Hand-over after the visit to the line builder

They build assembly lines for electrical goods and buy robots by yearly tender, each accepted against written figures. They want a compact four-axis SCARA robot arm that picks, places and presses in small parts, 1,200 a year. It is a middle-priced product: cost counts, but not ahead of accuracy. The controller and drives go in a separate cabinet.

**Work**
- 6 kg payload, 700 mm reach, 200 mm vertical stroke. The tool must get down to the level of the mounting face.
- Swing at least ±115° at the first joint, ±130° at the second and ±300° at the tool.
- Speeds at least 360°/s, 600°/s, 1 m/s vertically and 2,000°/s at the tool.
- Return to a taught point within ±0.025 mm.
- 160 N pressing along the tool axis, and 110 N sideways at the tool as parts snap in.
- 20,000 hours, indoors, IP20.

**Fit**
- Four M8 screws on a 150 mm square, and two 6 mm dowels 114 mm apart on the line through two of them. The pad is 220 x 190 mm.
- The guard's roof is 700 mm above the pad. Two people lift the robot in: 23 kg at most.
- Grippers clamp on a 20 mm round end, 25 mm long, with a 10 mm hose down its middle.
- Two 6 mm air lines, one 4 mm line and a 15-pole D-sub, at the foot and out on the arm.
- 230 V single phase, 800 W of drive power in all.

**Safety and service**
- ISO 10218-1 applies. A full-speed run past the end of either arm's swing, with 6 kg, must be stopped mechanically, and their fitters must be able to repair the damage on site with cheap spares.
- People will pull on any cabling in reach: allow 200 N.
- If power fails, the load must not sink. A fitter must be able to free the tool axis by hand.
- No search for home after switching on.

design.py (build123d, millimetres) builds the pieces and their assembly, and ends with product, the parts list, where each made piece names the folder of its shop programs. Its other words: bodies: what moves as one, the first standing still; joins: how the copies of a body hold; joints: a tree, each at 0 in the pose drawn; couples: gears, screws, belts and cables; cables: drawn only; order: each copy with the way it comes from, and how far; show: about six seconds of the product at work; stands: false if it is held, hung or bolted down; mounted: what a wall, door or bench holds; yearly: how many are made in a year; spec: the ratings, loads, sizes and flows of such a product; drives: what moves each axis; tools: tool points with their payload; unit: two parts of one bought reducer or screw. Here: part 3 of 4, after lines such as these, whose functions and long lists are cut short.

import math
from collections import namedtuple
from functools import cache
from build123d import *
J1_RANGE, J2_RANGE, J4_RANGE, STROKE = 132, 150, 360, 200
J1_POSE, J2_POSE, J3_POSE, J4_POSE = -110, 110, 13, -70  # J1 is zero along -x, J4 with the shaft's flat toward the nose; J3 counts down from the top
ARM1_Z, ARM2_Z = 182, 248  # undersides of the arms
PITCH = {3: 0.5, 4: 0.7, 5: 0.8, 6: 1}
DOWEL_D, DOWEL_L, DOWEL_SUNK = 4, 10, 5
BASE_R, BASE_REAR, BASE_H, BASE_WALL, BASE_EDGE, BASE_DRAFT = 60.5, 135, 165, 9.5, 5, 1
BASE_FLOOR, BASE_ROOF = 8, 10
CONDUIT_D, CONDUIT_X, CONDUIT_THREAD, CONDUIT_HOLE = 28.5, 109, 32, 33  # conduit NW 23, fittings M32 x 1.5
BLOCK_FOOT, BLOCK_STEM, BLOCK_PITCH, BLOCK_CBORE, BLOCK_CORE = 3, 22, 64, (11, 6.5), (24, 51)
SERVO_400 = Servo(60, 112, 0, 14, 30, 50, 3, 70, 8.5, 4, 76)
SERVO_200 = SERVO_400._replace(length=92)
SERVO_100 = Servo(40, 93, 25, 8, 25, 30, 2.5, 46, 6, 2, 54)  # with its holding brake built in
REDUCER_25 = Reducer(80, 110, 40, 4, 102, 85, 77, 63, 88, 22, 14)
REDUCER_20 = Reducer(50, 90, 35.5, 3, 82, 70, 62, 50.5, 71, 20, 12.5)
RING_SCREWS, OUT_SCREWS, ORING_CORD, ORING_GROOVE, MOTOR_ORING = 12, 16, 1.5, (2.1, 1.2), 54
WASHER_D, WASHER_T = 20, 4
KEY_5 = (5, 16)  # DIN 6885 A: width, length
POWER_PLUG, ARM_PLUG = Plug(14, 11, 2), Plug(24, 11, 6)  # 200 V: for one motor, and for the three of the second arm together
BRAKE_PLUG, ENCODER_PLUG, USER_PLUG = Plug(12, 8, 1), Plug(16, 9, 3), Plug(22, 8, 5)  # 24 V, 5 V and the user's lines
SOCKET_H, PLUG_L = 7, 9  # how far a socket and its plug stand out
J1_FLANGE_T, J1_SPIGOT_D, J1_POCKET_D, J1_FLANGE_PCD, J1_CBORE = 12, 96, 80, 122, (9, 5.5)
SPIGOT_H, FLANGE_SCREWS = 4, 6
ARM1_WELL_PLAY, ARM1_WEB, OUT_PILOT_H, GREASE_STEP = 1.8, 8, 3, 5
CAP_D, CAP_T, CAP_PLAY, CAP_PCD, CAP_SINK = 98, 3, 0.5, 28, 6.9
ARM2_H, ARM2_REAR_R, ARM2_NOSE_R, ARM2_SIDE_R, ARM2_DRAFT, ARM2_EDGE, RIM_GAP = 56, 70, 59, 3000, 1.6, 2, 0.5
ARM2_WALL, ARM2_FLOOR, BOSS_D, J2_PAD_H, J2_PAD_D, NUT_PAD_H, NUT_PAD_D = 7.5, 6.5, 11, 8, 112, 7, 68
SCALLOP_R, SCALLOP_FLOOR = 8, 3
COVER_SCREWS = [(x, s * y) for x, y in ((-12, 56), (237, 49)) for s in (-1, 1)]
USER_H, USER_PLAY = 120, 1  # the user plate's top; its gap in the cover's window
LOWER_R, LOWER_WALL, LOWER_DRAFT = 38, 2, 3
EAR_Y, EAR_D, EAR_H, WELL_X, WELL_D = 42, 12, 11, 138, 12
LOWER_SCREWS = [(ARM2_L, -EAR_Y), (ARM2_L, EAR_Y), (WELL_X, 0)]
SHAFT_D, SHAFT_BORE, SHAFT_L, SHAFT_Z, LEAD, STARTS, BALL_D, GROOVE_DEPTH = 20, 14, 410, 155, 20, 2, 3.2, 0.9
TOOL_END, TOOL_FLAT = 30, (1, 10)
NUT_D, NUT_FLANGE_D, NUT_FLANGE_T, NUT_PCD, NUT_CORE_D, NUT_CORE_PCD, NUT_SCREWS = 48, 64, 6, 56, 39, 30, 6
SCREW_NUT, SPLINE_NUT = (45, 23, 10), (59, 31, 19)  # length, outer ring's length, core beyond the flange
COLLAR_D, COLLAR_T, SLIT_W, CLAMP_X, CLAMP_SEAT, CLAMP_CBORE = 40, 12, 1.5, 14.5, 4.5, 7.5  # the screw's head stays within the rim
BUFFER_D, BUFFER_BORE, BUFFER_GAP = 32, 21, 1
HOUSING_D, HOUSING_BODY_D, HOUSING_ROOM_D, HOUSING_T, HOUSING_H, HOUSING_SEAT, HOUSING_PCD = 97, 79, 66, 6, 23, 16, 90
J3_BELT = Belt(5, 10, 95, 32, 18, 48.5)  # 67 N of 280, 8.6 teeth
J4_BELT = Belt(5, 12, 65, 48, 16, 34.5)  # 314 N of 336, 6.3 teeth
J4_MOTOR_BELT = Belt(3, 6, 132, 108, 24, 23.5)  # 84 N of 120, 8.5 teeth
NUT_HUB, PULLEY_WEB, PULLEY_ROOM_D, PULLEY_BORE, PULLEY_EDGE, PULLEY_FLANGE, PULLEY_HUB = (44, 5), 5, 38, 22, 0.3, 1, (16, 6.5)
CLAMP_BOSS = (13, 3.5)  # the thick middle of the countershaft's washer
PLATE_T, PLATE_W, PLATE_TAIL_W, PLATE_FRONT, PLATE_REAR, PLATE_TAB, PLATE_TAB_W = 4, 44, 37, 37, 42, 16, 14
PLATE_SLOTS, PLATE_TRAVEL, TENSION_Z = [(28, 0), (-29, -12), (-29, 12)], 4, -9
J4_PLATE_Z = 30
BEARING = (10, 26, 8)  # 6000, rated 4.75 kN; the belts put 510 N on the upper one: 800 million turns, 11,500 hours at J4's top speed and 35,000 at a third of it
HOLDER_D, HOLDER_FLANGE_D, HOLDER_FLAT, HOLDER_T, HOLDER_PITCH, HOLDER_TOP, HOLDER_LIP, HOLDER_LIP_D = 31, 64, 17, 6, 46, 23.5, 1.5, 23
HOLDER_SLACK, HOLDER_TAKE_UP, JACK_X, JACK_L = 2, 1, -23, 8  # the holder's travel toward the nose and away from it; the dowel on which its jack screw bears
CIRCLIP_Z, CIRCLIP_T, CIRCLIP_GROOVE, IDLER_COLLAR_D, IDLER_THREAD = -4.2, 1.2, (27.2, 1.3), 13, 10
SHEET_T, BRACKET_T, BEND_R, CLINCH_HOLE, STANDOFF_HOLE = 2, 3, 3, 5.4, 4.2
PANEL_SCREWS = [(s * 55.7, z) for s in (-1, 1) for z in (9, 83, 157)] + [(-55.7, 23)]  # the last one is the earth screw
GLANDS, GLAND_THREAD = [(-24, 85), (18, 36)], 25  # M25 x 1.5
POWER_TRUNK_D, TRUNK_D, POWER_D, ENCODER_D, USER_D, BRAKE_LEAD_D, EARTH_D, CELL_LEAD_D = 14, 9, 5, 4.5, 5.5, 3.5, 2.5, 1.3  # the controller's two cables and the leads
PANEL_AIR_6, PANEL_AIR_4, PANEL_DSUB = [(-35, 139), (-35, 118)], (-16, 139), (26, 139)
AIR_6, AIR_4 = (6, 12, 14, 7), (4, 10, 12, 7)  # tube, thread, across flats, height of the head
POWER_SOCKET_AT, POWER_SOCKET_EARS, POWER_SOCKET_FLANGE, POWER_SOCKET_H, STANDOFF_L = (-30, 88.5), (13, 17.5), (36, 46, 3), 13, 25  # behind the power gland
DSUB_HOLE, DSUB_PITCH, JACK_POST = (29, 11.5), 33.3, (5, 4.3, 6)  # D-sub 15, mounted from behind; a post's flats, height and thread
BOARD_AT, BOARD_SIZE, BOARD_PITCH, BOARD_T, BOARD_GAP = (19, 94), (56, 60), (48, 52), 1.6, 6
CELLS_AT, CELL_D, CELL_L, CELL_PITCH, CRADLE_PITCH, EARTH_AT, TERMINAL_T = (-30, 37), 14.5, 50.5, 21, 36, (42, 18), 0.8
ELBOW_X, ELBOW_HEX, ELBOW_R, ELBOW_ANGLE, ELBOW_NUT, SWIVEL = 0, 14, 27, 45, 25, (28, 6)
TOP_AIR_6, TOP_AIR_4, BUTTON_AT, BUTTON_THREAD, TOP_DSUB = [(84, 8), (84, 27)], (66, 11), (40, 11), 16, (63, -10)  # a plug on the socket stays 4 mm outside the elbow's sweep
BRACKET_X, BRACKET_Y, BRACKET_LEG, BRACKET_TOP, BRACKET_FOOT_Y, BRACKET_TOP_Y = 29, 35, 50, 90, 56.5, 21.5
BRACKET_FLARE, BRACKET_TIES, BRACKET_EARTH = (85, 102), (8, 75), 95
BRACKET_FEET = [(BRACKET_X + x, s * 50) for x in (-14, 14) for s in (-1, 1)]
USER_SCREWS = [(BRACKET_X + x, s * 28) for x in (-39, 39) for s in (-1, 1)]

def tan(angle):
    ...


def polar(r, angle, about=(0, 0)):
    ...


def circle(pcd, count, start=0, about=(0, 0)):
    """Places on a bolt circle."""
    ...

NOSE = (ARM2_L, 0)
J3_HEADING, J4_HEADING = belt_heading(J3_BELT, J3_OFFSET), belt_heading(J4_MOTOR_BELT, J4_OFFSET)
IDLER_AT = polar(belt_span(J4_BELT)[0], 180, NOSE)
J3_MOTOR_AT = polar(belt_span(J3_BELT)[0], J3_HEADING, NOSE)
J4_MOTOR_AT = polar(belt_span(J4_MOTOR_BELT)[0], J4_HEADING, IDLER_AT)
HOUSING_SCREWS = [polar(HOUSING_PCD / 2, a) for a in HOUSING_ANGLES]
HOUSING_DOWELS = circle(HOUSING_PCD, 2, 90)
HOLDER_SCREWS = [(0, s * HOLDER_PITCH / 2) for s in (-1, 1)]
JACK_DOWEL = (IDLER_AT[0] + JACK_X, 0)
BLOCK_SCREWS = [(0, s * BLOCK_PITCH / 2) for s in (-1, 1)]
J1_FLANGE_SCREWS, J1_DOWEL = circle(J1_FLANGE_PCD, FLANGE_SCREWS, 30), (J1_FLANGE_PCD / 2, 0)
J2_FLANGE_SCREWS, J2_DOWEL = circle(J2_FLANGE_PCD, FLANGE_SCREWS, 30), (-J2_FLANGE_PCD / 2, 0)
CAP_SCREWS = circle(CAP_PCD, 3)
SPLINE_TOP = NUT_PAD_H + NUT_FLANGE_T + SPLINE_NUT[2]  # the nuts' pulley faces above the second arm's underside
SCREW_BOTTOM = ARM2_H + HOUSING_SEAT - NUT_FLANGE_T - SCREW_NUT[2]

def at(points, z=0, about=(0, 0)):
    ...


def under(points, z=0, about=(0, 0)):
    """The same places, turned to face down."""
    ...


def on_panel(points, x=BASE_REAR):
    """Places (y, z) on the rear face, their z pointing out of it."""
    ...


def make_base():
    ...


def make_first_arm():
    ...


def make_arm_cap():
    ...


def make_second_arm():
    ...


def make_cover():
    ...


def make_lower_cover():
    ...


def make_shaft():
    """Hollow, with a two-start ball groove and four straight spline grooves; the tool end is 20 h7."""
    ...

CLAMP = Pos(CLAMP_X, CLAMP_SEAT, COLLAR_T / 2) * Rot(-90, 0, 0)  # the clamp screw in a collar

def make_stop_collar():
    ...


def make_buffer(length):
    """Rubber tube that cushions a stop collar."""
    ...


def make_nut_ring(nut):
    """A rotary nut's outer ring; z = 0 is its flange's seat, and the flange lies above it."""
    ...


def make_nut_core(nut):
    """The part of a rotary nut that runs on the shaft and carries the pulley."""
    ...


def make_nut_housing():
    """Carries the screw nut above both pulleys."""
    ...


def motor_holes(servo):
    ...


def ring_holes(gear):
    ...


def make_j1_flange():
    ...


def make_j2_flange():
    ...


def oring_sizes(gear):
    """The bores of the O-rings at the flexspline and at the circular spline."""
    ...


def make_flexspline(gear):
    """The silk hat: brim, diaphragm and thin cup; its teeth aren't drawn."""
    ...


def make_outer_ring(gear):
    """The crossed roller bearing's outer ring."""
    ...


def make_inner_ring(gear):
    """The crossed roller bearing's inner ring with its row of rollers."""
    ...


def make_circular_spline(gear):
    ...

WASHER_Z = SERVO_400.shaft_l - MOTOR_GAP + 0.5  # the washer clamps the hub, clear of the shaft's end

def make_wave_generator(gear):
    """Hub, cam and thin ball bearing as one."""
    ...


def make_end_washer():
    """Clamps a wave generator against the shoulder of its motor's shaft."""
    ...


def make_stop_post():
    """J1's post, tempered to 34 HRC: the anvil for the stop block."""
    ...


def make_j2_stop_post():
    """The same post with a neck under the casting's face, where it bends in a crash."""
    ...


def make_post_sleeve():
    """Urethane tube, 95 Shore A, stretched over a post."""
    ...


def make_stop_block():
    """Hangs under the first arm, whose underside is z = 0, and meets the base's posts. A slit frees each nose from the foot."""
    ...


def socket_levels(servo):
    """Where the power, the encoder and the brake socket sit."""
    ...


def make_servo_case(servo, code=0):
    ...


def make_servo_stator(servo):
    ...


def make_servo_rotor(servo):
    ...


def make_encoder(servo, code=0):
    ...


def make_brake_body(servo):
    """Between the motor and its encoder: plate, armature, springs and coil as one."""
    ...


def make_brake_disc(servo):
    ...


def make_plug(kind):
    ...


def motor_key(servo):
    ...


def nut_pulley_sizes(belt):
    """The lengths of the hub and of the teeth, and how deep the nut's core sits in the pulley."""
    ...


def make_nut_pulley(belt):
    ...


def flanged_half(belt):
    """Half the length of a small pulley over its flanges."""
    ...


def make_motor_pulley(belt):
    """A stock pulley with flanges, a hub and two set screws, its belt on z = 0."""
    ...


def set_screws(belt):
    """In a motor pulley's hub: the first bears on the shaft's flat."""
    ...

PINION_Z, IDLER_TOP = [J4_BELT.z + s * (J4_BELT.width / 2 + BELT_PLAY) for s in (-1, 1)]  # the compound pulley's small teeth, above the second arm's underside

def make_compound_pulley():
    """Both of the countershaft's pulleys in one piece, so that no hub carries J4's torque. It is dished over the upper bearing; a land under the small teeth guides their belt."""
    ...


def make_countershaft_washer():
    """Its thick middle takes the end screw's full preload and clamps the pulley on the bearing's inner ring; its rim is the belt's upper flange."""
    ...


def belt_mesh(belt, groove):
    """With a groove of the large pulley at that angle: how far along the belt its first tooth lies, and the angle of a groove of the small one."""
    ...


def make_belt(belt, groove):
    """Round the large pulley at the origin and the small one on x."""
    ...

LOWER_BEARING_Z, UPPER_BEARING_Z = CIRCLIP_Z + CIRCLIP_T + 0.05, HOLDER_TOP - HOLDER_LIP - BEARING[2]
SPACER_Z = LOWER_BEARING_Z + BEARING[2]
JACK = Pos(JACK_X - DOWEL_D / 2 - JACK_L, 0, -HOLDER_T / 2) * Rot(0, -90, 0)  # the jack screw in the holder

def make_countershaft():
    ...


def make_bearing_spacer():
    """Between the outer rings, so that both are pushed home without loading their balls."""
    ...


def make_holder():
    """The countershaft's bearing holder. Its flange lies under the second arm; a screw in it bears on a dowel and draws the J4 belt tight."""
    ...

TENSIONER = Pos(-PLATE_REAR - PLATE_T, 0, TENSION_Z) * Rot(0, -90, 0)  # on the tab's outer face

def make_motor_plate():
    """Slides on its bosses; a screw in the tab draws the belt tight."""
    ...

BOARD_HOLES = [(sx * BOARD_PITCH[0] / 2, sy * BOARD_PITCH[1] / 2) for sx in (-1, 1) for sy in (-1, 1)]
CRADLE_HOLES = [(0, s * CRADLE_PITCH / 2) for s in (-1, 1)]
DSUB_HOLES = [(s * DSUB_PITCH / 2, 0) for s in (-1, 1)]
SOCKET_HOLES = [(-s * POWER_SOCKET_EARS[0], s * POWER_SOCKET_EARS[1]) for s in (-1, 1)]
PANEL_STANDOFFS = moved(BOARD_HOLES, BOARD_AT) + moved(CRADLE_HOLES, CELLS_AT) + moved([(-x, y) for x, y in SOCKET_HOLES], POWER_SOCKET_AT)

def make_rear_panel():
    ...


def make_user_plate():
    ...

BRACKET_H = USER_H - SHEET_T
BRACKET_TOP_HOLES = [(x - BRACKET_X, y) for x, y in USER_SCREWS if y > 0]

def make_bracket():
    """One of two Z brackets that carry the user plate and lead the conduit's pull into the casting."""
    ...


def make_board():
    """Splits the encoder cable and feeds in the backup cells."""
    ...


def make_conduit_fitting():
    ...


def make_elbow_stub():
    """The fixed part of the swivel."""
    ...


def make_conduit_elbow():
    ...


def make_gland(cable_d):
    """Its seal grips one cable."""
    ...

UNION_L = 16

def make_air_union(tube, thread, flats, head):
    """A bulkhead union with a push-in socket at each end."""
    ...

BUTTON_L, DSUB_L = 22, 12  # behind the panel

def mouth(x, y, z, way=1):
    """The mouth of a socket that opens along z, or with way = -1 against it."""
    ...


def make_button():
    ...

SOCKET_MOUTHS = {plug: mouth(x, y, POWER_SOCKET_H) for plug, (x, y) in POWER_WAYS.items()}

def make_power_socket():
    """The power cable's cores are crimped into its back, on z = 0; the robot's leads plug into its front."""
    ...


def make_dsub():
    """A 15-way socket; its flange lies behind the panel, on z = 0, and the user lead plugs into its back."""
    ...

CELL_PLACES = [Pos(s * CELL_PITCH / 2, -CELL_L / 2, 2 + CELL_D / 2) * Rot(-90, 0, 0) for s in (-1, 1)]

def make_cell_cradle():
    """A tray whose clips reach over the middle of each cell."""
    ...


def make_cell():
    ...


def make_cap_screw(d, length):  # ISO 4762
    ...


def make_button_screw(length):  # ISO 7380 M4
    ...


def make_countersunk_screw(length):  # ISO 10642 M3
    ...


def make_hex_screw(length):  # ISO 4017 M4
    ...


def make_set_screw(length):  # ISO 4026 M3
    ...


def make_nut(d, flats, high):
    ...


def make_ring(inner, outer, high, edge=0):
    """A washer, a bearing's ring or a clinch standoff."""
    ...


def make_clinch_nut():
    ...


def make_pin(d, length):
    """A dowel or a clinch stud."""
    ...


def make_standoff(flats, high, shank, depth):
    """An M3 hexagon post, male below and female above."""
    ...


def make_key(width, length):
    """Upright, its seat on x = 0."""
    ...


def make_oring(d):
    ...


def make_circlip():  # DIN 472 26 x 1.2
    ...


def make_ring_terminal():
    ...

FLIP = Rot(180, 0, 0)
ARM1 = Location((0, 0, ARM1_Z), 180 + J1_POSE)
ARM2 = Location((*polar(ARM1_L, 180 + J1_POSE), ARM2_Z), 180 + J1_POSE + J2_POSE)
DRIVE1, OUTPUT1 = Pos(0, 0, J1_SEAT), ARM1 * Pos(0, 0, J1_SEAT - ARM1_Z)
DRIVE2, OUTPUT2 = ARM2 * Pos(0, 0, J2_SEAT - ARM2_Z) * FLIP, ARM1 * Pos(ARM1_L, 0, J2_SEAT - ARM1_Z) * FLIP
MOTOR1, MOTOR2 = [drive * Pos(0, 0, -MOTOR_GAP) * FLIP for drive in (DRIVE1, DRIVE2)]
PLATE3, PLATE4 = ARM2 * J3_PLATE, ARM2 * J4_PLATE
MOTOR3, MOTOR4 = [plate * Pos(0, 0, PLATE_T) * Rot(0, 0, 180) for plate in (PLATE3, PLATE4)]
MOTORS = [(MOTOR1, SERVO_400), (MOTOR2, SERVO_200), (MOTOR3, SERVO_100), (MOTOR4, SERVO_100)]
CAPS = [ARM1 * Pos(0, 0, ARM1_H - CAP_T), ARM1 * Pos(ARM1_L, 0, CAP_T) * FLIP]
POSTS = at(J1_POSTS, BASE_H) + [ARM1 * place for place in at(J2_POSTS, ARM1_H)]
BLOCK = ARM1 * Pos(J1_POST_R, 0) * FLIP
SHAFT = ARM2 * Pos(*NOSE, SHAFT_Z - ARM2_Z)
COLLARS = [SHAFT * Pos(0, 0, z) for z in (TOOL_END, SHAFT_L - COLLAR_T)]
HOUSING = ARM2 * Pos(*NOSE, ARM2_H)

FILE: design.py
LOWER_NUT, UPPER_NUT = ARM2 * Pos(*NOSE, NUT_PAD_H), HOUSING * Pos(0, 0, HOUSING_SEAT) * FLIP
LOWER_PULLEY, UPPER_PULLEY = [place * Pos(0, 0, NUT_FLANGE_T + nut[2] - nut_pulley_sizes(belt)[2]) for place, nut, belt in ((LOWER_NUT, SPLINE_NUT, J4_BELT), (UPPER_NUT, SCREW_NUT, J3_BELT))]
LOWER_BUFFER_L = ARM2_Z + SPLINE_TOP - SPLINE_NUT[0] - (SHAFT_Z + TOOL_END + COLLAR_T + J3_POSE) - BUFFER_GAP
UPPER_BUFFER_L = SHAFT_Z + SHAFT_L - COLLAR_T + J3_POSE - STROKE - (ARM2_Z + SCREW_BOTTOM + SCREW_NUT[0]) - BUFFER_GAP
IDLER_TURN = 180 + belt_mesh(J4_BELT, -180)[1]  # each pulley is turned so that its grooves take the belt's teeth
IDLER = ARM2 * Location(IDLER_AT, IDLER_TURN)
ROTOR3 = ARM2 * Location(J3_MOTOR_AT, J3_HEADING + belt_mesh(J3_BELT, -J3_HEADING)[1])
ROTOR4 = ARM2 * Location(J4_MOTOR_AT, J4_HEADING + belt_mesh(J4_MOTOR_BELT, IDLER_TURN - J4_HEADING)[1])
PULLEY3, PULLEY4 = ROTOR3 * Pos(0, 0, J3_BELT.z) * FLIP, ROTOR4 * Pos(0, 0, J4_MOTOR_BELT.z) * FLIP
SPINDLES = [ROTOR3 * Pos(0, 0, ARM2_H + PLATE_T), ROTOR4 * Pos(0, 0, J4_PLATE_Z + PLATE_T)]
HOLDER = ARM2 * Pos(*IDLER_AT)
TENSION_L = 16
TENSION_OUT = TENSION_L - (PLATE_REAR + PLATE_T + PLATE_SLOTS[1][0] - BOSS_D / 2 - (1 - TENSION_Z + 2) * tan(1))  # its tip meets the rear boss
COVER = ARM2 * Pos(0, 0, ARM2_H)
BRACKETS = [COVER * Location((BRACKET_X, 0), turn) for turn in (0, 180)]
USER = COVER * Pos(0, 0, USER_H)
ELBOW, FITTING = USER * Pos(ELBOW_X, 0), Pos(CONDUIT_X, 0, BASE_H)
PANEL = on_panel([(0, 0)], BASE_REAR + SHEET_T)[0]
BOARD, CRADLE = [PANEL * Pos(*place, -SHEET_T - BOARD_GAP) * Rot(0, 180, 0) for place in (BOARD_AT, CELLS_AT)]
EARTHS = [PANEL * Pos(*EARTH_AT) * Rot(0, 180, 90), BRACKETS[1] * Pos(0, BRACKET_Y, BRACKET_EARTH) * Rot(-90, 0, 45)]  # the second arm's stud points outward, in reach under the user plate
LUGS = [EARTHS[0] * Pos(0, 0, SHEET_T), EARTHS[1] * Pos(0, 0, BRACKET_T), EARTHS[0] * Pos(0, 0, SHEET_T + TERMINAL_T) * Rot(0, 0, -90)]  # the power cable's, and the two of the lead in the conduit
EARTH_NUTS = [place * Pos(0, 0, TERMINAL_T) for place in LUGS[:0:-1]]
UNIONS_6 = [PANEL * place for place in at(PANEL_AIR_6)] + [USER * place for place in at(TOP_AIR_6)]
UNIONS_4 = [PANEL * Pos(*PANEL_AIR_4), USER * Pos(*TOP_AIR_4)]
DSUBS = [PANEL * Pos(*PANEL_DSUB), USER * Pos(*TOP_DSUB)]
BUTTON = USER * Pos(*BUTTON_AT)
POWER_SOCKET = PANEL * Pos(*POWER_SOCKET_AT, -SHEET_T - BOARD_GAP - STANDOFF_L) * Rot(0, 180, 0)
POWER_PLUGS, ENCODER_PLUGS, BRAKE_PLUGS = [[motor * Pos(servo.frame / 2 + SOCKET_H, 0, socket_levels(servo)[k]) for motor, servo in MOTORS if k < 2 or servo.brake] for k in (0, 1, 2)]
POWER_PLUGS += [POWER_SOCKET * SOCKET_MOUTHS[POWER_PLUG]]
ARM_PLUG_AT = POWER_SOCKET * SOCKET_MOUTHS[ARM_PLUG]
BRAKE_PLUGS += [BUTTON * mouth(0, 0, -BUTTON_L, -1), POWER_SOCKET * SOCKET_MOUTHS[BRAKE_PLUG]]
USER_PLUGS = [place * mouth(0, 0, -SHEET_T - DSUB_L, -1) for place in DSUBS]


def on(frame, places, piece):
    return [frame * place * piece for place in places]


if __name__ == "__main__":
    cap_screw = make_cap_screw
    arm_cap, motor_plate, stop_collar, end_washer, bracket = make_arm_cap(), make_motor_plate(), make_stop_collar(), make_end_washer(), make_bracket()
    small_stator, small_rotor = make_servo_stator(SERVO_100), make_servo_rotor(SERVO_100)
    dowel, washer, wide_washer, cap_fixing = make_pin(DOWEL_D, DOWEL_L), make_ring(4.3, 9, 0.8), make_ring(4.3, 12, 1), make_countersunk_screw(8)
    oring_z = ORING_GROOVE[1] - ORING_CORD / 2
    assembly = Compound(children=[
        Pos() * make_base(),  # Base-1
        Pos(0, 0, BASE_H) * make_j1_flange(),  # J1 flange-1
        Pos(*J1_DOWEL, BASE_H - DOWEL_SUNK) * dowel,  # J1 dowel-1
        *on(Pos(), at(J1_FLANGE_SCREWS, BASE_H + J1_FLANGE_T - J1_CBORE[1]), cap_screw(5, 16)),  # J1 flange screw
        MOTOR1 * make_servo_case(SERVO_400),  # J1 motor case-1
        MOTOR1 * make_servo_stator(SERVO_400),  # J1 motor stator-1
        MOTOR1 * make_servo_rotor(SERVO_400),  # J1 motor rotor-1
        MOTOR1 * make_encoder(SERVO_400),  # J1 encoder-1
        *on(MOTOR1, at(motor_holes(SERVO_400), SERVO_400.ear), cap_screw(4, 14)),  # J1 motor screw
        DRIVE1 * make_flexspline(REDUCER_25),  # J1 flexspline-1
        DRIVE1 * make_outer_ring(REDUCER_25),  # J1 bearing outer ring-1
        OUTPUT1 * make_inner_ring(REDUCER_25),  # J1 bearing inner ring-1
        OUTPUT1 * make_circular_spline(REDUCER_25),  # J1 circular spline-1
        DRIVE1 * make_wave_generator(REDUCER_25),  # J1 wave generator-1
        DRIVE1 * Pos(0, 0, oring_z) * make_oring(oring_sizes(REDUCER_25)[0]),  # J1 flexspline O-ring-1
        OUTPUT1 * Pos(0, 0, REDUCER_25.height - oring_z) * make_oring(oring_sizes(REDUCER_25)[1]),  # J1 output O-ring-1
        *on(DRIVE1, at(ring_holes(REDUCER_25), REDUCER_25.ring_h), cap_screw(4, 30)),  # J1 reducer screw
        *on(OUTPUT1, at(circle(REDUCER_25.out_pcd, OUT_SCREWS), REDUCER_25.height + ARM1_WEB), cap_screw(4, 30)),  # J1 output screw
        *[motor * Pos(0, 0, -oring_z) * make_oring(MOTOR_ORING) for motor in (MOTOR1, MOTOR2)],  # Motor O-ring
        *[motor * motor_key(SERVO_400) * make_key(*KEY_5) for motor in (MOTOR1, MOTOR2)],  # Motor key
        *[drive * Pos(0, 0, WASHER_Z) * end_washer for drive in (DRIVE1, DRIVE2)],  # End washer
        *[drive * Pos(0, 0, WASHER_Z + WASHER_T) * cap_screw(4, 14) for drive in (DRIVE1, DRIVE2)],  # End screw
        *on(Pos(), POSTS[:2], make_stop_post()),  # Stop post
        *on(Pos(), POSTS[2:], make_j2_stop_post()),  # J2 stop post
        *on(Pos(), POSTS, make_post_sleeve()),  # Post sleeve
        ARM1 * make_first_arm(),  # First arm-1
        *[place * arm_cap for place in CAPS],  # Arm cap
        *[cap * place * cap_fixing for cap in CAPS for place in at(CAP_SCREWS, CAP_T)],  # Cap screw
        BLOCK * make_stop_block(),  # Stop block-1

        *on(BLOCK, at(BLOCK_SCREWS, BLOCK_FOOT - BLOCK_CBORE[1]), cap_screw(6, 20)),  # Block screw
        ARM2 * make_second_arm(),  # Second arm-1
        ARM2 * FLIP * make_j2_flange(),  # J2 flange-1
        ARM2 * Pos(*J2_DOWEL, -DOWEL_SUNK) * dowel,  # J2 dowel-1
        *on(ARM2, at(J2_FLANGE_SCREWS, J2_PAD_H), cap_screw(5, 16)),  # J2 flange screw
        MOTOR2 * make_servo_case(SERVO_200, 2),  # J2 motor case-1
        MOTOR2 * make_servo_stator(SERVO_200),  # J2 motor stator-1
        MOTOR2 * make_servo_rotor(SERVO_200),  # J2 motor rotor-1
        MOTOR2 * make_encoder(SERVO_200, 2),  # J2 encoder-1
        *on(MOTOR2, at(motor_holes(SERVO_200), SERVO_200.ear), cap_screw(4, 14)),  # J2 motor screw
        DRIVE2 * make_flexspline(REDUCER_20),  # J2 flexspline-1
        DRIVE2 * make_outer_ring(REDUCER_20),  # J2 bearing outer ring-1
        OUTPUT2 * make_inner_ring(REDUCER_20),  # J2 bearing inner ring-1
        OUTPUT2 * make_circular_spline(REDUCER_20),  # J2 circular spline-1
        DRIVE2 * make_wave_generator(REDUCER_20),  # J2 wave generator-1
        DRIVE2 * Pos(0, 0, oring_z) * make_oring(oring_sizes(REDUCER_20)[0]),  # J2 flexspline O-ring-1
        OUTPUT2 * Pos(0, 0, REDUCER_20.height - oring_z) * make_oring(oring_sizes(REDUCER_20)[1]),  # J2 output O-ring-1
        *on(DRIVE2, at(ring_holes(REDUCER_20), REDUCER_20.ring_h), cap_screw(3, 25)),  # J2 reducer screw
        *on(OUTPUT2, at(circle(REDUCER_20.out_pcd, OUT_SCREWS), REDUCER_20.height + ARM1_WEB), cap_screw(3, 25)),  # J2 output screw
        SHAFT * make_shaft(),  # Shaft-1
        *[place * stop_collar for place in COLLARS],  # Stop collar
        *[place * CLAMP * cap_screw(4, 12) for place in COLLARS],  # Clamp screw
        LOWER_NUT * make_nut_ring(SPLINE_NUT),  # Spline nut ring-1
        LOWER_NUT * make_nut_core(SPLINE_NUT),  # Spline nut-1
        *on(LOWER_NUT, at(circle(NUT_PCD, NUT_SCREWS, 30), NUT_FLANGE_T), cap_screw(4, 12)),  # Spline nut screw
        LOWER_PULLEY * make_nut_pulley(J4_BELT),  # J4 nut pulley-1
        *on(LOWER_NUT, at(circle(NUT_CORE_PCD, NUT_SCREWS), NUT_FLANGE_T + SPLINE_NUT[2] + PULLEY_WEB), cap_screw(4, 12)),  # J4 pulley screw
        ARM2 * Pos(*NOSE, SPLINE_TOP - SPLINE_NUT[0]) * FLIP * make_buffer(LOWER_BUFFER_L),  # Lower buffer-1
        HOUSING * make_nut_housing(),  # Nut housing-1
        *on(HOUSING, at(HOUSING_DOWELS, -DOWEL_SUNK), dowel),  # Housing dowel
        *on(HOUSING, at(HOUSING_SCREWS, HOUSING_T), cap_screw(4, 14)),  # Housing screw
        UPPER_NUT * make_nut_ring(SCREW_NUT),  # Screw nut ring-1
        UPPER_NUT * make_nut_core(SCREW_NUT),  # Screw nut-1
        *on(UPPER_NUT, at(circle(NUT_PCD, NUT_SCREWS, 30), NUT_FLANGE_T), cap_screw(4, 12)),  # Screw nut screw
        UPPER_PULLEY * make_nut_pulley(J3_BELT),  # J3 nut pulley-1
        *on(UPPER_NUT, at(circle(NUT_CORE_PCD, NUT_SCREWS), NUT_FLANGE_T + SCREW_NUT[2] + PULLEY_WEB), cap_screw(4, 12)),  # J3 pulley screw
        ARM2 * Pos(*NOSE, SCREW_BOTTOM + SCREW_NUT[0]) * make_buffer(UPPER_BUFFER_L),  # Upper buffer-1
        *[plate * motor_plate for plate in (PLATE3, PLATE4)],  # Motor plate
        *[plate * place * washer for plate in (PLATE3, PLATE4) for place in at(PLATE_SLOTS, PLATE_T)],  # Plate washer
        *[plate * place * cap_screw(4, 12) for plate in (PLATE3, PLATE4) for place in at(PLATE_SLOTS, PLATE_T + 0.8)],  # Plate screw
        *[plate * TENSIONER * Pos(0, 0, TENSION_OUT) * make_hex_screw(TENSION_L) for plate in (PLATE3, PLATE4)],  # Tension screw
        *[plate * TENSIONER * make_nut(4, 7, 3.2) for plate in (PLATE3, PLATE4)],  # Tension nut
        MOTOR3 * make_servo_case(SERVO_100, 3),  # J3 motor case-1
        MOTOR3 * small_stator,  # J3 motor stator-1
        SPINDLES[0] * small_rotor,  # J3 motor rotor-1
        MOTOR3 * make_encoder(SERVO_100, 3),  # J3 encoder-1
        *on(MOTOR3, at(motor_holes(SERVO_100), SERVO_100.ear), cap_screw(4, 10)),  # J3 motor screw
        PULLEY3 * make_motor_pulley(J3_BELT),  # J3 motor pulley-1
        *on(PULLEY3, set_screws(J3_BELT), make_set_screw(4)),  # J3 set screw
        ARM2 * Location((*NOSE, J3_BELT.z), J3_HEADING) * make_belt(J3_BELT, -J3_HEADING),  # J3 belt-1
        *on(Pos(), (MOTOR3, MOTOR4), make_brake_body(SERVO_100)),  # Brake body
        *on(Pos(), SPINDLES, make_brake_disc(SERVO_100)),  # Brake disc
        MOTOR4 * make_servo_case(SERVO_100, 4),  # J4 motor case-1
        MOTOR4 * small_stator,  # J4 motor stator-1
        SPINDLES[1] * small_rotor,  # J4 motor rotor-1
        MOTOR4 * make_encoder(SERVO_100, 4),  # J4 encoder-1
        *on(MOTOR4, at(motor_holes(SERVO_100), SERVO_100.ear), cap_screw(4, 10)),  # J4 motor screw
        PULLEY4 * make_motor_pulley(J4_MOTOR_BELT),  # J4 motor pulley-1
        *on(PULLEY4, set_screws(J4_MOTOR_BELT), make_set_screw(4)),  # J4 set screw
        ARM2 * Location((*IDLER_AT, J4_MOTOR_BELT.z), J4_HEADING) * make_belt(J4_MOTOR_BELT, IDLER_TURN - J4_HEADING),  # J4 motor belt-1
        ARM2 * Location((*NOSE, J4_BELT.z), 180) * make_belt(J4_BELT, -180),  # J4 belt-1
        HOLDER * make_holder(),  # Countershaft holder-1
        *on(HOLDER, under(HOLDER_SCREWS, -HOLDER_T), washer),  # Holder washer
        *on(HOLDER, under(HOLDER_SCREWS, -HOLDER_T - 0.8), cap_screw(4, 14)),  # Holder screw
        ARM2 * Pos(*JACK_DOWEL, DOWEL_SUNK - DOWEL_L) * dowel,  # Jack dowel-1
        HOLDER * JACK * make_set_screw(JACK_L),  # Jack screw-1
        *[HOLDER * Pos(0, 0, z) * make_ring(15.7, BEARING[1], BEARING[2], 0.3) for z in (LOWER_BEARING_Z, UPPER_BEARING_Z)],  # Bearing outer ring
        *[HOLDER * Pos(0, 0, z) * make_ring(BEARING[0], 15.1, BEARING[2], 0.3) for z in (LOWER_BEARING_Z, UPPER_BEARING_Z)],  # Bearing inner ring
        HOLDER * Pos(0, 0, SPACER_Z) * make_bearing_spacer(),  # Bearing spacer-1
        HOLDER * Pos(0, 0, CIRCLIP_Z) * make_circlip(),  # Circlip-1
        IDLER * make_countershaft(),  # Countershaft-1
        IDLER * make_compound_pulley(),  # Compound pulley-1
        IDLER * Pos(0, 0, IDLER_TOP) * make_countershaft_washer(),  # Countershaft washer-1
        IDLER * Pos(0, 0, IDLER_TOP + CLAMP_BOSS[1]) * cap_screw(4, 12),  # Countershaft screw-1
        *on(Pos(), POWER_PLUGS[::4], make_plug(POWER_PLUG)),  # Power plug
        POWER_PLUGS[1] * make_plug(POWER_PLUG._replace(code=2)),  # J2 power plug-1
        POWER_PLUGS[2] * make_plug(POWER_PLUG._replace(code=3)),  # J3 power plug-1
        POWER_PLUGS[3] * make_plug(POWER_PLUG._replace(code=4)),  # J4 power plug-1
        ARM_PLUG_AT * make_plug(ARM_PLUG),  # Arm plug-1
        ENCODER_PLUGS[0] * make_plug(ENCODER_PLUG),  # Encoder plug-1
        ENCODER_PLUGS[1] * make_plug(ENCODER_PLUG._replace(code=2)),  # J2 encoder plug-1
        ENCODER_PLUGS[2] * make_plug(ENCODER_PLUG._replace(code=3)),  # J3 encoder plug-1
        ENCODER_PLUGS[3] * make_plug(ENCODER_PLUG._replace(code=4)),  # J4 encoder plug-1
        *on(Pos(), BRAKE_PLUGS, make_plug(BRAKE_PLUG)),  # Brake plug
        *on(Pos(), USER_PLUGS, make_plug(USER_PLUG)),  # User plug
        ARM2 * make_lower_cover(),  # Lower cover-1
        *on(ARM2, under(LOWER_SCREWS[:2], -EAR_H) + under(LOWER_SCREWS[2:], -LOWER_WALL), washer),  # Lower cover washer
        *on(ARM2, under(LOWER_SCREWS[:2], -EAR_H - 0.8), cap_screw(4, 20)),  # Ear screw
        *on(ARM2, under(LOWER_SCREWS[2:], -LOWER_WALL - 0.8), cap_screw(4, 10)),  # Well screw
        *[place * bracket for place in BRACKETS],  # Cable bracket
        *on(COVER, at(BRACKET_FEET, BRACKET_T), cap_screw(4, 10)),  # Bracket screw
        *[place * hole * make_clinch_nut() for place in BRACKETS for hole in under(BRACKET_TOP_HOLES, BRACKET_H - BRACKET_T)],  # Clinch nut
        COVER * make_cover(),  # Cover-1
        *on(COVER, at(COVER_SCREWS, SCALLOP_FLOOR), wide_washer),  # Cover washer
        *on(COVER, at(COVER_SCREWS, SCALLOP_FLOOR + 1), make_button_screw(12)),  # Cover screw
        USER * Pos(0, 0, -SHEET_T) * make_user_plate(),  # User plate-1
        *on(USER, at(USER_SCREWS), make_button_screw(8)),  # User plate screw
        ELBOW * make_elbow_stub(),  # Elbow stub-1
        ELBOW * make_conduit_elbow(),  # Conduit elbow-1
        FITTING * make_conduit_fitting(),  # Conduit fitting-1
        *[place * FLIP * make_nut(CONDUIT_THREAD, 36, 4) for place in (FITTING * Pos(0, 0, -BASE_ROOF), ELBOW * Pos(0, 0, -SHEET_T))],  # Conduit nut
        BUTTON * make_button(),  # Brake button-1
        BUTTON * Pos(0, 0, -SHEET_T) * FLIP * make_nut(BUTTON_THREAD, 19, 2.5),  # Button nut-1
        *[place * make_air_union(*AIR_6) for place in UNIONS_6],  # Air union 6
        *[place * Pos(0, 0, -SHEET_T) * FLIP * make_nut(AIR_6[1], 15, 2.5) for place in UNIONS_6],  # Union nut 12
        *[place * make_air_union(*AIR_4) for place in UNIONS_4],  # Air union 4
        *[place * Pos(0, 0, -SHEET_T) * FLIP * make_nut(AIR_4[1], 13, 2.5) for place in UNIONS_4],  # Union nut 10
        *[place * Pos(0, 0, -SHEET_T) * make_dsub() for place in DSUBS],  # User socket
        *[place * hole * make_standoff(*JACK_POST, 3.5) for place in DSUBS for hole in at(DSUB_HOLES)],  # Jack post
        PANEL * Pos(0, 0, -SHEET_T) * make_rear_panel(),  # Rear panel-1
        *on(PANEL, at(PANEL_SCREWS), cap_screw(4, 10)),  # Panel screw
        PANEL * Pos(*GLANDS[0]) * make_gland(POWER_TRUNK_D),  # Power gland-1
        PANEL * Pos(*GLANDS[1]) * make_gland(TRUNK_D),  # Signal gland-1
        *[PANEL * place * Rot(0, 0, 30) * make_nut(GLAND_THREAD, 30, 3.5) for place in under(GLANDS, -SHEET_T)],  # Gland nut
        *on(PANEL, under(PANEL_STANDOFFS), make_ring(3, STANDOFF_HOLE, SHEET_T + BOARD_GAP)),  # Panel standoff
        *on(POWER_SOCKET, at(SOCKET_HOLES, -STANDOFF_L), make_standoff(5.5, STANDOFF_L, 6, 8)),  # Socket standoff
        POWER_SOCKET * make_power_socket(),  # Power socket-1
        *on(POWER_SOCKET, at(SOCKET_HOLES, POWER_SOCKET_FLANGE[2]), cap_screw(3, 8)),  # Socket screw
        BOARD * make_board(),  # Encoder board-1
        *on(BOARD, at(BOARD_HOLES, BOARD_T), cap_screw(3, 8)),  # Board screw
        CRADLE * make_cell_cradle(),  # Cell cradle-1
        *on(CRADLE, at(CRADLE_HOLES, 2), cap_screw(3, 8)),  # Cradle screw
        *on(CRADLE, CELL_PLACES, make_cell()),  # Backup cell
        *[place * make_pin(4, 10) for place in EARTHS],  # Earth stud
        *[place * make_ring_terminal() for place in LUGS],  # Earth terminal
        *[place * make_ring(4.1, 7.6, 0.9) for place in EARTH_NUTS],  # Earth washer
        *[place * Pos(0, 0, 0.9) * make_nut(4, 7, 3.2) for place in EARTH_NUTS],  # Earth nut
    ])


# ======== The product: each piece with its copies by body

PIECES, BODIES, COPIES = {}, {"base": []}, {}


def piece(name, where, **entry):
    """where: the body of its only copy, or a body for each copy."""
    bodies = [where] if isinstance(where, str) else where
    PIECES[name], COPIES[name] = entry, [f"{name}-{k + 1}" for k in range(len(bodies))]
    for copy, body in zip(COPIES[name], bodies):
        BODIES.setdefault(body, []).append(copy)


def made(name, where, material, finish):
    piece(name, where, folder=name.lower().replace(" ", "_"), material=material, finish=finish)


def unit(name, where, bought, material, finish, grams, **more):
    piece(name, where, bought=bought, material=material, finish=finish, grams=grams, **more)


def threads(d, points, top, end, male=False, pitch=None):
    return [{"male": male, "d": d, "pitch": pitch or PITCH[d], "from": [x, y, top], "to": [x, y, end]} for x, y in points]


def axial(d, top, end, male=False, pitch=None):
    return threads(d, [(0, 0)], top, end, male, pitch)


BASE, FIRST, SECOND = ["base"], ["first arm"], ["second arm"]
WHITE, CAST = "#ececee paint", "aluminium A356"  # cast and heat treated to T6 at the foundry, so that the seats of the 12.9 screws (245 MPa) keep their preload
made("Base", BASE, CAST, WHITE)
made("First arm", FIRST, CAST, WHITE)
made("Second arm", SECOND, CAST, WHITE)
made("Cover", SECOND, "ABS", "#ececee plastic")
made("Lower cover", SECOND, "ABS", "#ececee plastic")
made("J1 flange", BASE, "steel C45", "nickel")
made("J2 flange", SECOND, "steel C45", "nickel")
made("Arm cap", FIRST * 2, "aluminium 5052-H32", WHITE)
made("End washer", ["J1 rotor", "J2 rotor"], "free-cutting steel 11SMnPb30", "blackened steel")
made("Stop post", BASE * 2, "alloy steel 42CrMo4", "zinc steel")
made("J2 stop post", FIRST * 2, "alloy steel 42CrMo4", "zinc steel")
made("Post sleeve", BASE * 2 + FIRST * 2, "TPU", "light grey plastic")
made("Stop block", FIRST, "aluminium 6061-T6", "aluminium")
made("Stop collar", ["shaft"] * 2, "steel C45", "nickel")
made("Lower buffer", "spline nut", "rubber NBR", "black rubber")
made("Upper buffer", "screw nut", "rubber NBR", "black rubber")
made("Nut housing", SECOND, "aluminium 6061-T6", "aluminium")
made("J3 nut pulley", "screw nut", "aluminium 6061-T6", "grey anodised aluminium")
made("J4 nut pulley", "spline nut", "aluminium 6061-T6", "grey anodised aluminium")
made("Compound pulley", "countershaft", "aluminium 6061-T6", "grey anodised aluminium")
made("Countershaft washer", "countershaft", "free-cutting steel 11SMnPb30", "blackened steel")
made("Countershaft", "countershaft", "steel C45", "bright steel")
made("Countershaft holder", SECOND, "aluminium 6061-T6", "aluminium")
made("Bearing spacer", SECOND, "aluminium 6061-T6", "aluminium")
made("Motor plate", SECOND * 2, "mild steel S235", "zinc steel")
made("Cable bracket", SECOND * 2, "mild steel S235", "zinc steel")
made("User plate", SECOND, "structural steel S355", WHITE)  # takes a hand's pull on the conduit, yet is thin enough for the socket
made("Rear panel", BASE, "steel DC01", WHITE)
made("Encoder board", BASE, "FR4", "green plastic")

BRAKED = "100 W 0.32 N m 1.1 A, radial load 78 N at 20 mm, with spring-applied brake 0.32 N m, 24 V 7 W, sockets coded 3 for J3 or 4 for J4"
for axis, body, servo, rating, grams in (("J1", "base", SERVO_400, "400 W 1.27 N m 2.8 A, oil seal", (310, 585, 325, 80)), ("J2", "second arm", SERVO_200, "200 W 0.64 N m 1.6 A, oil seal, sockets coded 2", (215, 405, 225, 55)),
                                         ("J3", "second arm", SERVO_100, BRAKED, (120, 115, 80, 25)), ("J4", "second arm", SERVO_100, BRAKED, (120, 115, 80, 25))):
    name = f"AC servo motor 200 V {rating}, {servo.frame} frame, 6500 rpm, 23 bit absolute encoder"
    end = {"threads": axial(4, -servo.shaft_l, 12 - servo.shaft_l)} if servo.holes == 4 else {}
    unit(f"{axis} motor case", body, name, "aluminium", "black paint", grams[0])
    unit(f"{axis} motor stator", body, name, "electrical steel and copper", "copper", grams[1])
    unit(f"{axis} motor rotor", f"{axis} rotor", name, "steel and magnets", "bright steel", grams[2], **end)
    unit(f"{axis} encoder", body, name, "PBT-GF30", "dark grey plastic", grams[3])
unit("Brake body", SECOND * 2, PIECES["J3 encoder"]["bought"], "steel", "black paint", 215)
unit("Brake disc", ["J3 rotor", "J4 rotor"], PIECES["J3 encoder"]["bought"], "steel hub with linings", "black linings", 10)
for axis, held, gear, size, grams in (("J1", "base", REDUCER_25, "25, 80 to 1, 82 N m", 1300), ("J2", "second arm", REDUCER_20, "20, 50 to 1, 33 N m", 820)):
    name, top = f"strain wave reducer with crossed roller bearing, silk hat unit {size}", gear.height - gear.spline_h
    unit(f"{axis} flexspline", held, name, "alloy steel", "blackened steel", round(0.11 * grams))
    unit(f"{axis} bearing outer ring", held, name, "bearing steel", "blackened steel", round(0.28 * grams))
    unit(f"{axis} bearing inner ring", FIRST, name, "bearing steel", "bright steel", round(0.28 * grams), threads=threads(gear.screw, circle(gear.out_pcd, OUT_SCREWS), top, top - 10))
    unit(f"{axis} circular spline", FIRST, name, "cast iron", "grey steel", round(0.17 * grams))
    unit(f"{axis} wave generator", f"{axis} rotor", name, "bearing steel", "bright steel", round(0.16 * grams))
    for where, body, d in zip(("flexspline", "output"), (held, "first arm"), oring_sizes(gear)):
        piece(f"{axis} {where} O-ring", body, bought=f"ORING {d}x{ORING_CORD}", material="rubber NBR")
piece("Motor O-ring", BASE + SECOND, bought=f"ORING {MOTOR_ORING}x{ORING_CORD}", material="rubber NBR")

BALL_SCREW, BALL_SPLINE = "ball screw spline 20 x 20, hollow shaft with rotary screw nut", "rotary ball spline nut 20 with support bearing"
unit("Shaft", "shaft", BALL_SCREW, "hardened shaft steel", "polished steel", 455)
for name, body, bought, nut, grams in (("Screw nut", "screw nut", BALL_SCREW, SCREW_NUT, 390), ("Spline nut", "spline nut", BALL_SPLINE, SPLINE_NUT, 330)):
    top = NUT_FLANGE_T + nut[2]
    unit(f"{name} ring", SECOND, bought, "bearing steel", "bright steel", round(0.4 * grams))
    unit(name, body, bought, "bearing steel", "bright steel", round(0.6 * grams), threads=threads(4, circle(NUT_CORE_PCD, NUT_SCREWS), top, top - 10))
for name, belt, grams in (("J3 belt", J3_BELT, 18), ("J4 belt", J4_BELT, 15), ("J4 motor belt", J4_MOTOR_BELT, 6)):
    unit(name, SECOND, f"timing belt {belt.pitch}GT, round teeth at {belt.pitch} mm, {belt.width} wide, endless, {belt.teeth * belt.pitch} long, {belt.teeth} teeth", "rubber", "black rubber", grams, flexible=True)
for axis, belt, grams in (("J3", J3_BELT, 20), ("J4", J4_MOTOR_BELT, 11)):
    holes = [{"male": False, "d": 3, "pitch": PITCH[3], "from": [*polar(SERVO_100.shaft_d / 2, a), z], "to": [*polar(PULLEY_HUB[0] / 2, a), z]} for a in (0, 90) for z in [flanged_half(belt) + PULLEY_HUB[1] / 2]]
    unit(f"{axis} motor pulley", f"{axis} rotor", f"timing pulley {belt.pitch}GT, {belt.small} teeth, {belt.width} mm belt, bore 8", "aluminium 6061", "aluminium", grams, threads=holes)
unit("Motor key", ["J1 rotor", "J2 rotor"], "round-ended key 5 x 5 x 16", "steel C45", "bright steel", 2.9)
unit("Circlip", SECOND, "bore circlip DIN 472 26 x 1.2, groove 27.2 x 1.3", "spring steel", "blackened steel", 1.9, flexible=True)
unit("Power plug", BASE * 2, "keyed motor plug, 4 poles and screen, 250 V 10 A", "PA6-GF30 V0", "orange plastic", 5)
unit("Arm plug", BASE, "keyed plug for three motors, 12 poles and screen, 250 V 10 A", "PA6-GF30 V0", "orange plastic", 10)
unit("Encoder plug", BASE, "keyed encoder plug, 6 poles and screen", "PA6-GF30 V0", "green plastic", 5)
for k in (2, 3, 4):
    unit(f"J{k} power plug", SECOND, f"keyed motor plug, 4 poles and screen, 250 V 10 A, code {k}", "PA6-GF30 V0", "orange plastic", 5)
    unit(f"J{k} encoder plug", SECOND, f"keyed encoder plug, 6 poles and screen, code {k}", "PA6-GF30 V0", "green plastic", 5)
unit("Brake plug", SECOND * 3 + BASE, "keyed brake plug, 24 V 3 A", "PA6-GF30 V0", "black plastic", 2)
unit("User plug", BASE + SECOND, "keyed signal plug, 15 poles", "PA6-GF30 V0", "white plastic", 4)
unit("Power socket", BASE, "socket block for a 4-pole and a 12-pole motor plug and a brake plug, 250 V 10 A, with screen clamp", "PA6-GF30 V0", "black plastic", 28)
unit("Socket standoff", BASE * 2, "male-female hexagon standoff M3 x 25 + 6, 5.5 across flats, steel", "steel", "zinc steel", 4.7, threads=axial(3, 0, -6, True) + axial(3, STANDOFF_L, STANDOFF_L - 8))
unit("Conduit fitting", BASE, "straight gland for corrugated conduit 28.5, M32 x 1.5, with slit strain relief bush", "PA6", "black plastic", 45, threads=axial(CONDUIT_THREAD, 0, -15, True, 1.5))
SWIVEL_GLAND = "45 degree swivel gland for corrugated conduit 28.5, M32 x 1.5, with slit strain relief bush"
unit("Elbow stub", SECOND, SWIVEL_GLAND, "PA6", "black plastic", 17, threads=axial(CONDUIT_THREAD, 0, -10, True, 1.5))
unit("Conduit elbow", "elbow", SWIVEL_GLAND, "PA6", "black plastic", 35)
for name, d in (("Power gland", POWER_TRUNK_D), ("Signal gland", TRUNK_D)):
    unit(name, BASE, f"domed polyamide cable gland, M25 x 1.5, seal for {d} mm", "PA6", "light grey plastic", 20, threads=axial(GLAND_THREAD, 0, -8, True, 1.5))
unit("Brake button", SECOND, "panel push button 16 mm, momentary changeover, domed, 3 A, lit 24 V, with socket", "PC", "white plastic", 12, threads=axial(BUTTON_THREAD, 0, -14, True, 1))
for air, where in ((AIR_6, BASE * 2 + SECOND * 2), (AIR_4, BASE + SECOND)):
    unit(f"Air union {air[0]}", where, f"push-in bulkhead union M{air[1]} x 1, {air[0]} mm tube, 10 bar", "brass", "nickel", 2.5 * air[0], threads=axial(air[1], 0, -UNION_L, True, 1))
for name, where, d, pitch, flats, high, grams in (("Conduit nut", BASE + SECOND, CONDUIT_THREAD, 1.5, 36, 4, 12), ("Gland nut", BASE * 2, GLAND_THREAD, 1.5, 30, 3.5, 8), ("Button nut", SECOND, BUTTON_THREAD, 1, 19, 2.5, 2.4),
                                                  ("Union nut 12", BASE * 2 + SECOND * 2, AIR_6[1], 1, 15, 2.5, 1.7), ("Union nut 10", BASE + SECOND, AIR_4[1], 1, 13, 2.5, 1.4)):
    unit(name, where, f"hex lock nut M{d}x{pitch}, {flats} across flats, {high} high", "brass", "nickel", grams, threads=axial(d, 0, high, False, pitch))
unit("User socket", BASE + SECOND, "D-sub socket, 15 poles, with tapped flange and a header behind", "steel and PBT", "nickel", 9, threads=threads(3, DSUB_HOLES, 0, -4))
unit("Jack post", BASE * 2 + SECOND * 2, "D-sub jack post M3, 5 across flats", "brass", "nickel", 0.8, threads=axial(3, 0, -JACK_POST[2], True) + axial(3, JACK_POST[1], JACK_POST[1] - 3.5))
unit("Cell cradle", BASE, "clip holder for two AA cells with leads", "PP", "black plastic", 8)
unit("Backup cell", BASE * 2, "lithium primary cell ER14505 3.6 V 2.4 Ah with lead and two-pin plug", "steel", "purple plastic", 19)
unit("Earth terminal", BASE + SECOND + BASE, "earth ring lug for M4, crimped, to 1.5 mm2", "copper", "tin", 0.8)
unit("Earth washer", BASE + SECOND, "spring lock washer M4, DIN 127 B, 4.1 x 7.6 x 0.9", "steel", "zinc steel", 0.2)
unit("Cover washer", SECOND * 4, "large or penny washer ISO7093 M4, 12 x 1, zinc steel", "steel", "zinc steel", 0.8)

# Cap screws are class 12.9. Every screw of a drive, a collar and a stop goes in with medium threadlocker.
for name, where, bought in (
        ("J1 dowel", BASE, "ISO2338 4x10"), ("J2 dowel", SECOND, "ISO2338 4x10"), ("Housing dowel", SECOND * 2, "ISO2338 4x10"), ("Jack dowel", SECOND, "ISO2338 4x10"),
        ("J1 flange screw", BASE * FLANGE_SCREWS, "ISO4762 M5x16"), ("J2 flange screw", SECOND * FLANGE_SCREWS, "ISO4762 M5x16"),
        ("J1 motor screw", BASE * 4, "ISO4762 M4x14"), ("J2 motor screw", SECOND * 4, "ISO4762 M4x14"), ("J3 motor screw", SECOND * 2, "ISO4762 M4x10"), ("J4 motor screw", SECOND * 2, "ISO4762 M4x10"),
        ("J1 reducer screw", BASE * RING_SCREWS, "ISO4762 M4x30"), ("J1 output screw", FIRST * OUT_SCREWS, "ISO4762 M4x30"),
        ("J2 reducer screw", SECOND * RING_SCREWS, "ISO4762 M3x25"), ("J2 output screw", FIRST * OUT_SCREWS, "ISO4762 M3x25"),
        ("End screw", ["J1 rotor", "J2 rotor"], "ISO4762 M4x14"), ("Block screw", FIRST * 2, "ISO4762 M6x20"),
        ("Cap screw", FIRST * 6, "ISO10642 M3x8"), ("Clamp screw", ["shaft"] * 2, "ISO4762 M4x12"), ("Housing screw", SECOND * 4, "ISO4762 M4x14"),
        ("Spline nut screw", SECOND * NUT_SCREWS, "ISO4762 M4x12"), ("Screw nut screw", SECOND * NUT_SCREWS, "ISO4762 M4x12"),
        ("J4 pulley screw", ["spline nut"] * NUT_SCREWS, "ISO4762 M4x12"), ("J3 pulley screw", ["screw nut"] * NUT_SCREWS, "ISO4762 M4x12"),
        ("Plate washer", SECOND * 6, "ISO7089 M4"), ("Plate screw", SECOND * 6, "ISO4762 M4x12"), ("Tension screw", SECOND * 2, "ISO4017 M4x16"), ("Tension nut", SECOND * 2, "ISO4032 M4"),
        ("J3 set screw", ["J3 rotor"] * 2, "ISO4026 M3x4"), ("J4 set screw", ["J4 rotor"] * 2, "ISO4026 M3x4"), ("Jack screw", SECOND, "ISO4026 M3x8"),
        ("Holder washer", SECOND * 2, "ISO7089 M4"), ("Holder screw", SECOND * 2, "ISO4762 M4x14"), ("Countershaft screw", "countershaft", "ISO4762 M4x12"),
        ("Bearing outer ring", SECOND * 2, "BEARING 6000"), ("Bearing inner ring", ["countershaft"] * 2, "BEARING 6000"),
        ("Lower cover washer", SECOND * 3, "ISO7089 M4"), ("Ear screw", SECOND * 2, "ISO4762 M4x20"), ("Well screw", SECOND, "ISO4762 M4x10"), ("Bracket screw", SECOND * 4, "ISO4762 M4x10"), ("Clinch nut", SECOND * 4, "CLINCH M4"),
        ("Cover screw", SECOND * 4, "ISO7380 M4x12"), ("User plate screw", SECOND * 4, "ISO7380 M4x8"),
        ("Panel screw", BASE * len(PANEL_SCREWS), "ISO4762 M4x10"), ("Panel standoff", BASE * len(PANEL_STANDOFFS), "STANDOFF M3x8"), ("Socket screw", BASE * 2, "ISO4762 M3x8"), ("Board screw", BASE * 4, "ISO4762 M3x8"), ("Cradle screw", BASE * 2, "ISO4762 M3x8"),
        ("Earth stud", BASE + SECOND, "STUD M4x10"), ("Earth nut", BASE + SECOND, "ISO4032 M4")):
    piece(name, where, bought=bought, **({"finish": "zinc steel"} if name in ("Panel screw", "Cap screw", "Cover screw", "Ear screw", "User plate screw") else {}))


def point(frame, x=0, y=0, z=0):
    return [round(v, 3) for v in (frame * Pos(x, y, z)).position]


def way(frame, x=0, y=0, z=1):
    return [round(v, 5) for v in ((frame * Pos(x, y, z)).position - frame.position).normalized()]


def shift(frame, x, y):
    return [round(v, 3) for v in (frame * Pos(x, y)).position - frame.position]


# ---- Order of assembly
ABOVE, BELOW, BEHIND, INSIDE = [0, 0, 1], [0, 0, -1], [1, 0, 0], [-1, 0, 0]


def some(name, *numbers):
    return [f"{name}-{n}" for n in numbers]


def put(names, side=None, travel=40):
    """One step; a piece's name stands for all its copies."""
    copies = [copy for name in ([names] if isinstance(names, str) else names) for copy in COPIES.get(name, [name])]
    return {"put": copies, "from": side, "travel": travel} if side else {"put": copies}


def group(name, side, travel, *steps):
    return [{"group": name, "steps": list(steps)}, put("@" + name, side, travel)]

def servo_parts(axis):
    return [f"{axis} motor case", f"{axis} motor stator", f"{axis} motor rotor", f"{axis} encoder"]


def drive_steps(axis, k, out, back, motor):
    """Motor, flange and reducer are built up on the bench."""
    reducer = [f"{axis} {name}" for name in ("flexspline", "bearing outer ring", "bearing inner ring", "circular spline", "wave generator")]
    return [put(servo_parts(axis)), put(f"Motor key-{k}", way(motor, 1, 0, 0), 15), put(f"Motor O-ring-{k}", out), put(f"{axis} flange", out, 50), put(f"{axis} motor screw", back, 120),
            put(f"{axis} flexspline O-ring", out, 45), put(reducer, out, 50), put(f"{axis} reducer screw", out, 60), put(f"End washer-{k}", out), put(f"End screw-{k}", out), put(f"{axis} output O-ring", out, 10)]


def small_motor_steps(axis, k, pulley, belt):
    return [put(f"Motor plate-{k}"), put(servo_parts(axis) + [f"Brake body-{k}", f"Brake disc-{k}"], ABOVE, 70), put(f"{axis} motor screw", ABOVE, 110), put(f"{axis} motor pulley", BELOW, 45),
            *[put(f"{axis} set screw-{n + 1}", way(pulley * place), 10) for n, place in enumerate(set_screws(belt))]]


def tensioner_steps(axis, k, plate):
    return group(f"{axis} tensioner", way(plate, -1, 0, 0), 12, put(f"Tension screw-{k}"), put(f"Tension nut-{k}", way(plate, 1, 0, 0), 20))


def plate_steps(k):
    """Once its belt is drawn tight, a motor's plate is screwed down."""
    fixings = range(3 * k - 2, 3 * k + 1)
    return [put(some("Plate washer", *fixings), ABOVE, 110), put(some("Plate screw", *fixings), ABOVE, 120)]


def panel_steps(k, sixes, out, back):
    """The fittings that the rear panel and the user plate share."""
    return [put(some("Air union 6", *sixes), out), put(some("Union nut 12", *sixes), back), put(f"Air union 4-{k}", out), put(f"Union nut 10-{k}", back), put(f"User socket-{k}", back),
            put(some("Jack post", 2 * k - 1, 2 * k), out)]


def on_stud(k, *names):
    return [put(name, way(EARTHS[k - 1]), 15) for name in names]


def earth_stud(k):
    return put(f"Earth stud-{k}", way(EARTHS[k - 1], z=-1), 15)


def looped(belt):
    """An endless belt is hung on one pulley on the bench, and goes in with it; "threaded" stands for that"""
    return {"put": COPIES[belt], "in_place": "threaded"}


ORDER = [
    put("Base"), put("J1 dowel", ABOVE), put("Stop post", ABOVE, 50), put(some("Post sleeve", 1, 2), ABOVE),
    *group("J1 drive", ABOVE, 130, *drive_steps("J1", 1, ABOVE, BELOW, MOTOR1)), put("J1 flange screw", ABOVE, 70), put(["Power plug-1", "Encoder plug-1"], BEHIND, 110),
    *group("first arm", ABOVE, 60, put("First arm"), put("Stop block", BELOW), put("Block screw", BELOW), put("J2 stop post", ABOVE, 50), put(some("Post sleeve", 3, 4), ABOVE)),
    put("J1 output screw", ABOVE, 50), put("Arm cap-1", ABOVE), put(some("Cap screw", 1, 2, 3), ABOVE),
    *group("second arm", ABOVE, 110,
           put("Second arm"), put("Housing dowel", ABOVE), put("Jack dowel", BELOW),
           *group("J2 drive", BELOW, 110, *drive_steps("J2", 2, BELOW, ABOVE, MOTOR2), put("J2 dowel", ABOVE, 100)), put("J2 flange screw", ABOVE, 110),
           put(["Spline nut ring", "Spline nut"], ABOVE, 100), put("Spline nut screw", ABOVE, 70), put("Lower buffer", BELOW),
           *group("holder", BELOW, 50, put("Countershaft holder"),
                  *group("countershaft", BELOW, 60, put("Countershaft"), put(["Bearing outer ring-1", "Bearing inner ring-1"], BELOW), put("Bearing spacer", ABOVE, 50),
                         put(["Bearing outer ring-2", "Bearing inner ring-2"], ABOVE)),
                  put("Circlip", BELOW, 10)),
           put("Holder washer", BELOW), put("Holder screw", BELOW), put("Compound pulley", ABOVE, 60),
           # Plates and holder are slid toward the nose, so that each belt drops slack over its large pulley. The holder's screws are tightened after the jack screw.
           *group("J4 motor", ABOVE, 60, *small_motor_steps("J4", 2, PULLEY4, J4_MOTOR_BELT), *tensioner_steps("J4", 2, PLATE4), looped("J4 motor belt")),
           put("J4 nut pulley", ABOVE, 50), put("J4 pulley screw", ABOVE, 50), put("J4 belt", ABOVE, 50),
           put("Countershaft washer", ABOVE), put("Countershaft screw", ABOVE), put("Jack screw", way(HOLDER * JACK), 15), *plate_steps(2),
           *group("shaft", ABOVE, 200, put(["Shaft", "Screw nut ring", "Screw nut"]), put("Nut housing", ABOVE, 290), put("Screw nut screw", BELOW), put("J3 nut pulley", BELOW, 170),
                  put("J3 pulley screw", BELOW), put("Upper buffer", ABOVE, 240), looped("J3 belt")), put("Housing screw", ABOVE),
           {"group": "J3 motor", "steps": small_motor_steps("J3", 1, PULLEY3, J3_BELT)}, {"put": ["@J3 motor"], "path": [shift(PLATE3, 5, 0), [0, 0, 60]]},  # into the slack loop, then back
           *tensioner_steps("J3", 1, PLATE3), *plate_steps(1),
           put("Lower cover", BELOW, 110), put("Lower cover washer", BELOW), put(["Ear screw", "Well screw"], BELOW),
           put("Stop collar-1", BELOW, 50), put("Stop collar-2", ABOVE), put("Clamp screw", way(COLLARS[0] * CLAMP), 30),
           *group("left bracket", ABOVE, 100, put("Cable bracket-1"), put(some("Clinch nut", 1, 2), BELOW, 10)),
           *group("right bracket", ABOVE, 100, put("Cable bracket-2"), put(some("Clinch nut", 3, 4), BELOW, 10), earth_stud(2)), put("Bracket screw", ABOVE, 130)),
    put("J2 output screw", BELOW, 50), put("Arm cap-2", BELOW), put(some("Cap screw", 4, 5, 6), BELOW),
    # The conduit comes made up with both fittings, its leads and their plugs. With all their ends still free, these pass the user plate's hole and the lock nut one by one.
    *group("user plate", ABOVE, 40, put("User plate"), put("Brake button", ABOVE), put("Button nut", BELOW), *panel_steps(2, (3, 4), ABOVE, BELOW),
           put(["Elbow stub", "Conduit elbow"], ABOVE), put("Conduit nut-2", BELOW), put(["Brake plug-3", "User plug-2"], BELOW)),
    put("User plate screw", ABOVE),
    # Only then are the motors plugged in and the earth lug nutted, from the open sides.
    {"put": ["J2 power plug-1", "J2 encoder plug-1"], "path": [shift(ARM2, 26, 0), shift(ARM2, 0, 90)]},
    *[{"put": [f"J{k} power plug-1", f"J{k} encoder plug-1", f"Brake plug-{k - 2}"], "path": [shift(motor, 6.5, 0), shift(motor, 0, side * 70)]} for k, motor, side in ((3, MOTOR3, 1), (4, MOTOR4, -1))],
    *on_stud(2, "Earth terminal-2", "Earth washer-2", "Earth nut-2"),
    {"put": ["Cover-1"], "path": [[0, 0, 23], [10.7, 0, 11], [0, 0, 46], [-10.7, 0, 0], [0, 0, 200]]},  # down the conduit and the shaft, with a step round the elbow
    put("Cover washer", ABOVE, 130), put("Cover screw", ABOVE, 130), put("Conduit fitting", ABOVE), {"put": ["Conduit nut-1"], "path": [[0, 0, -12], [60, 0, 0]]},
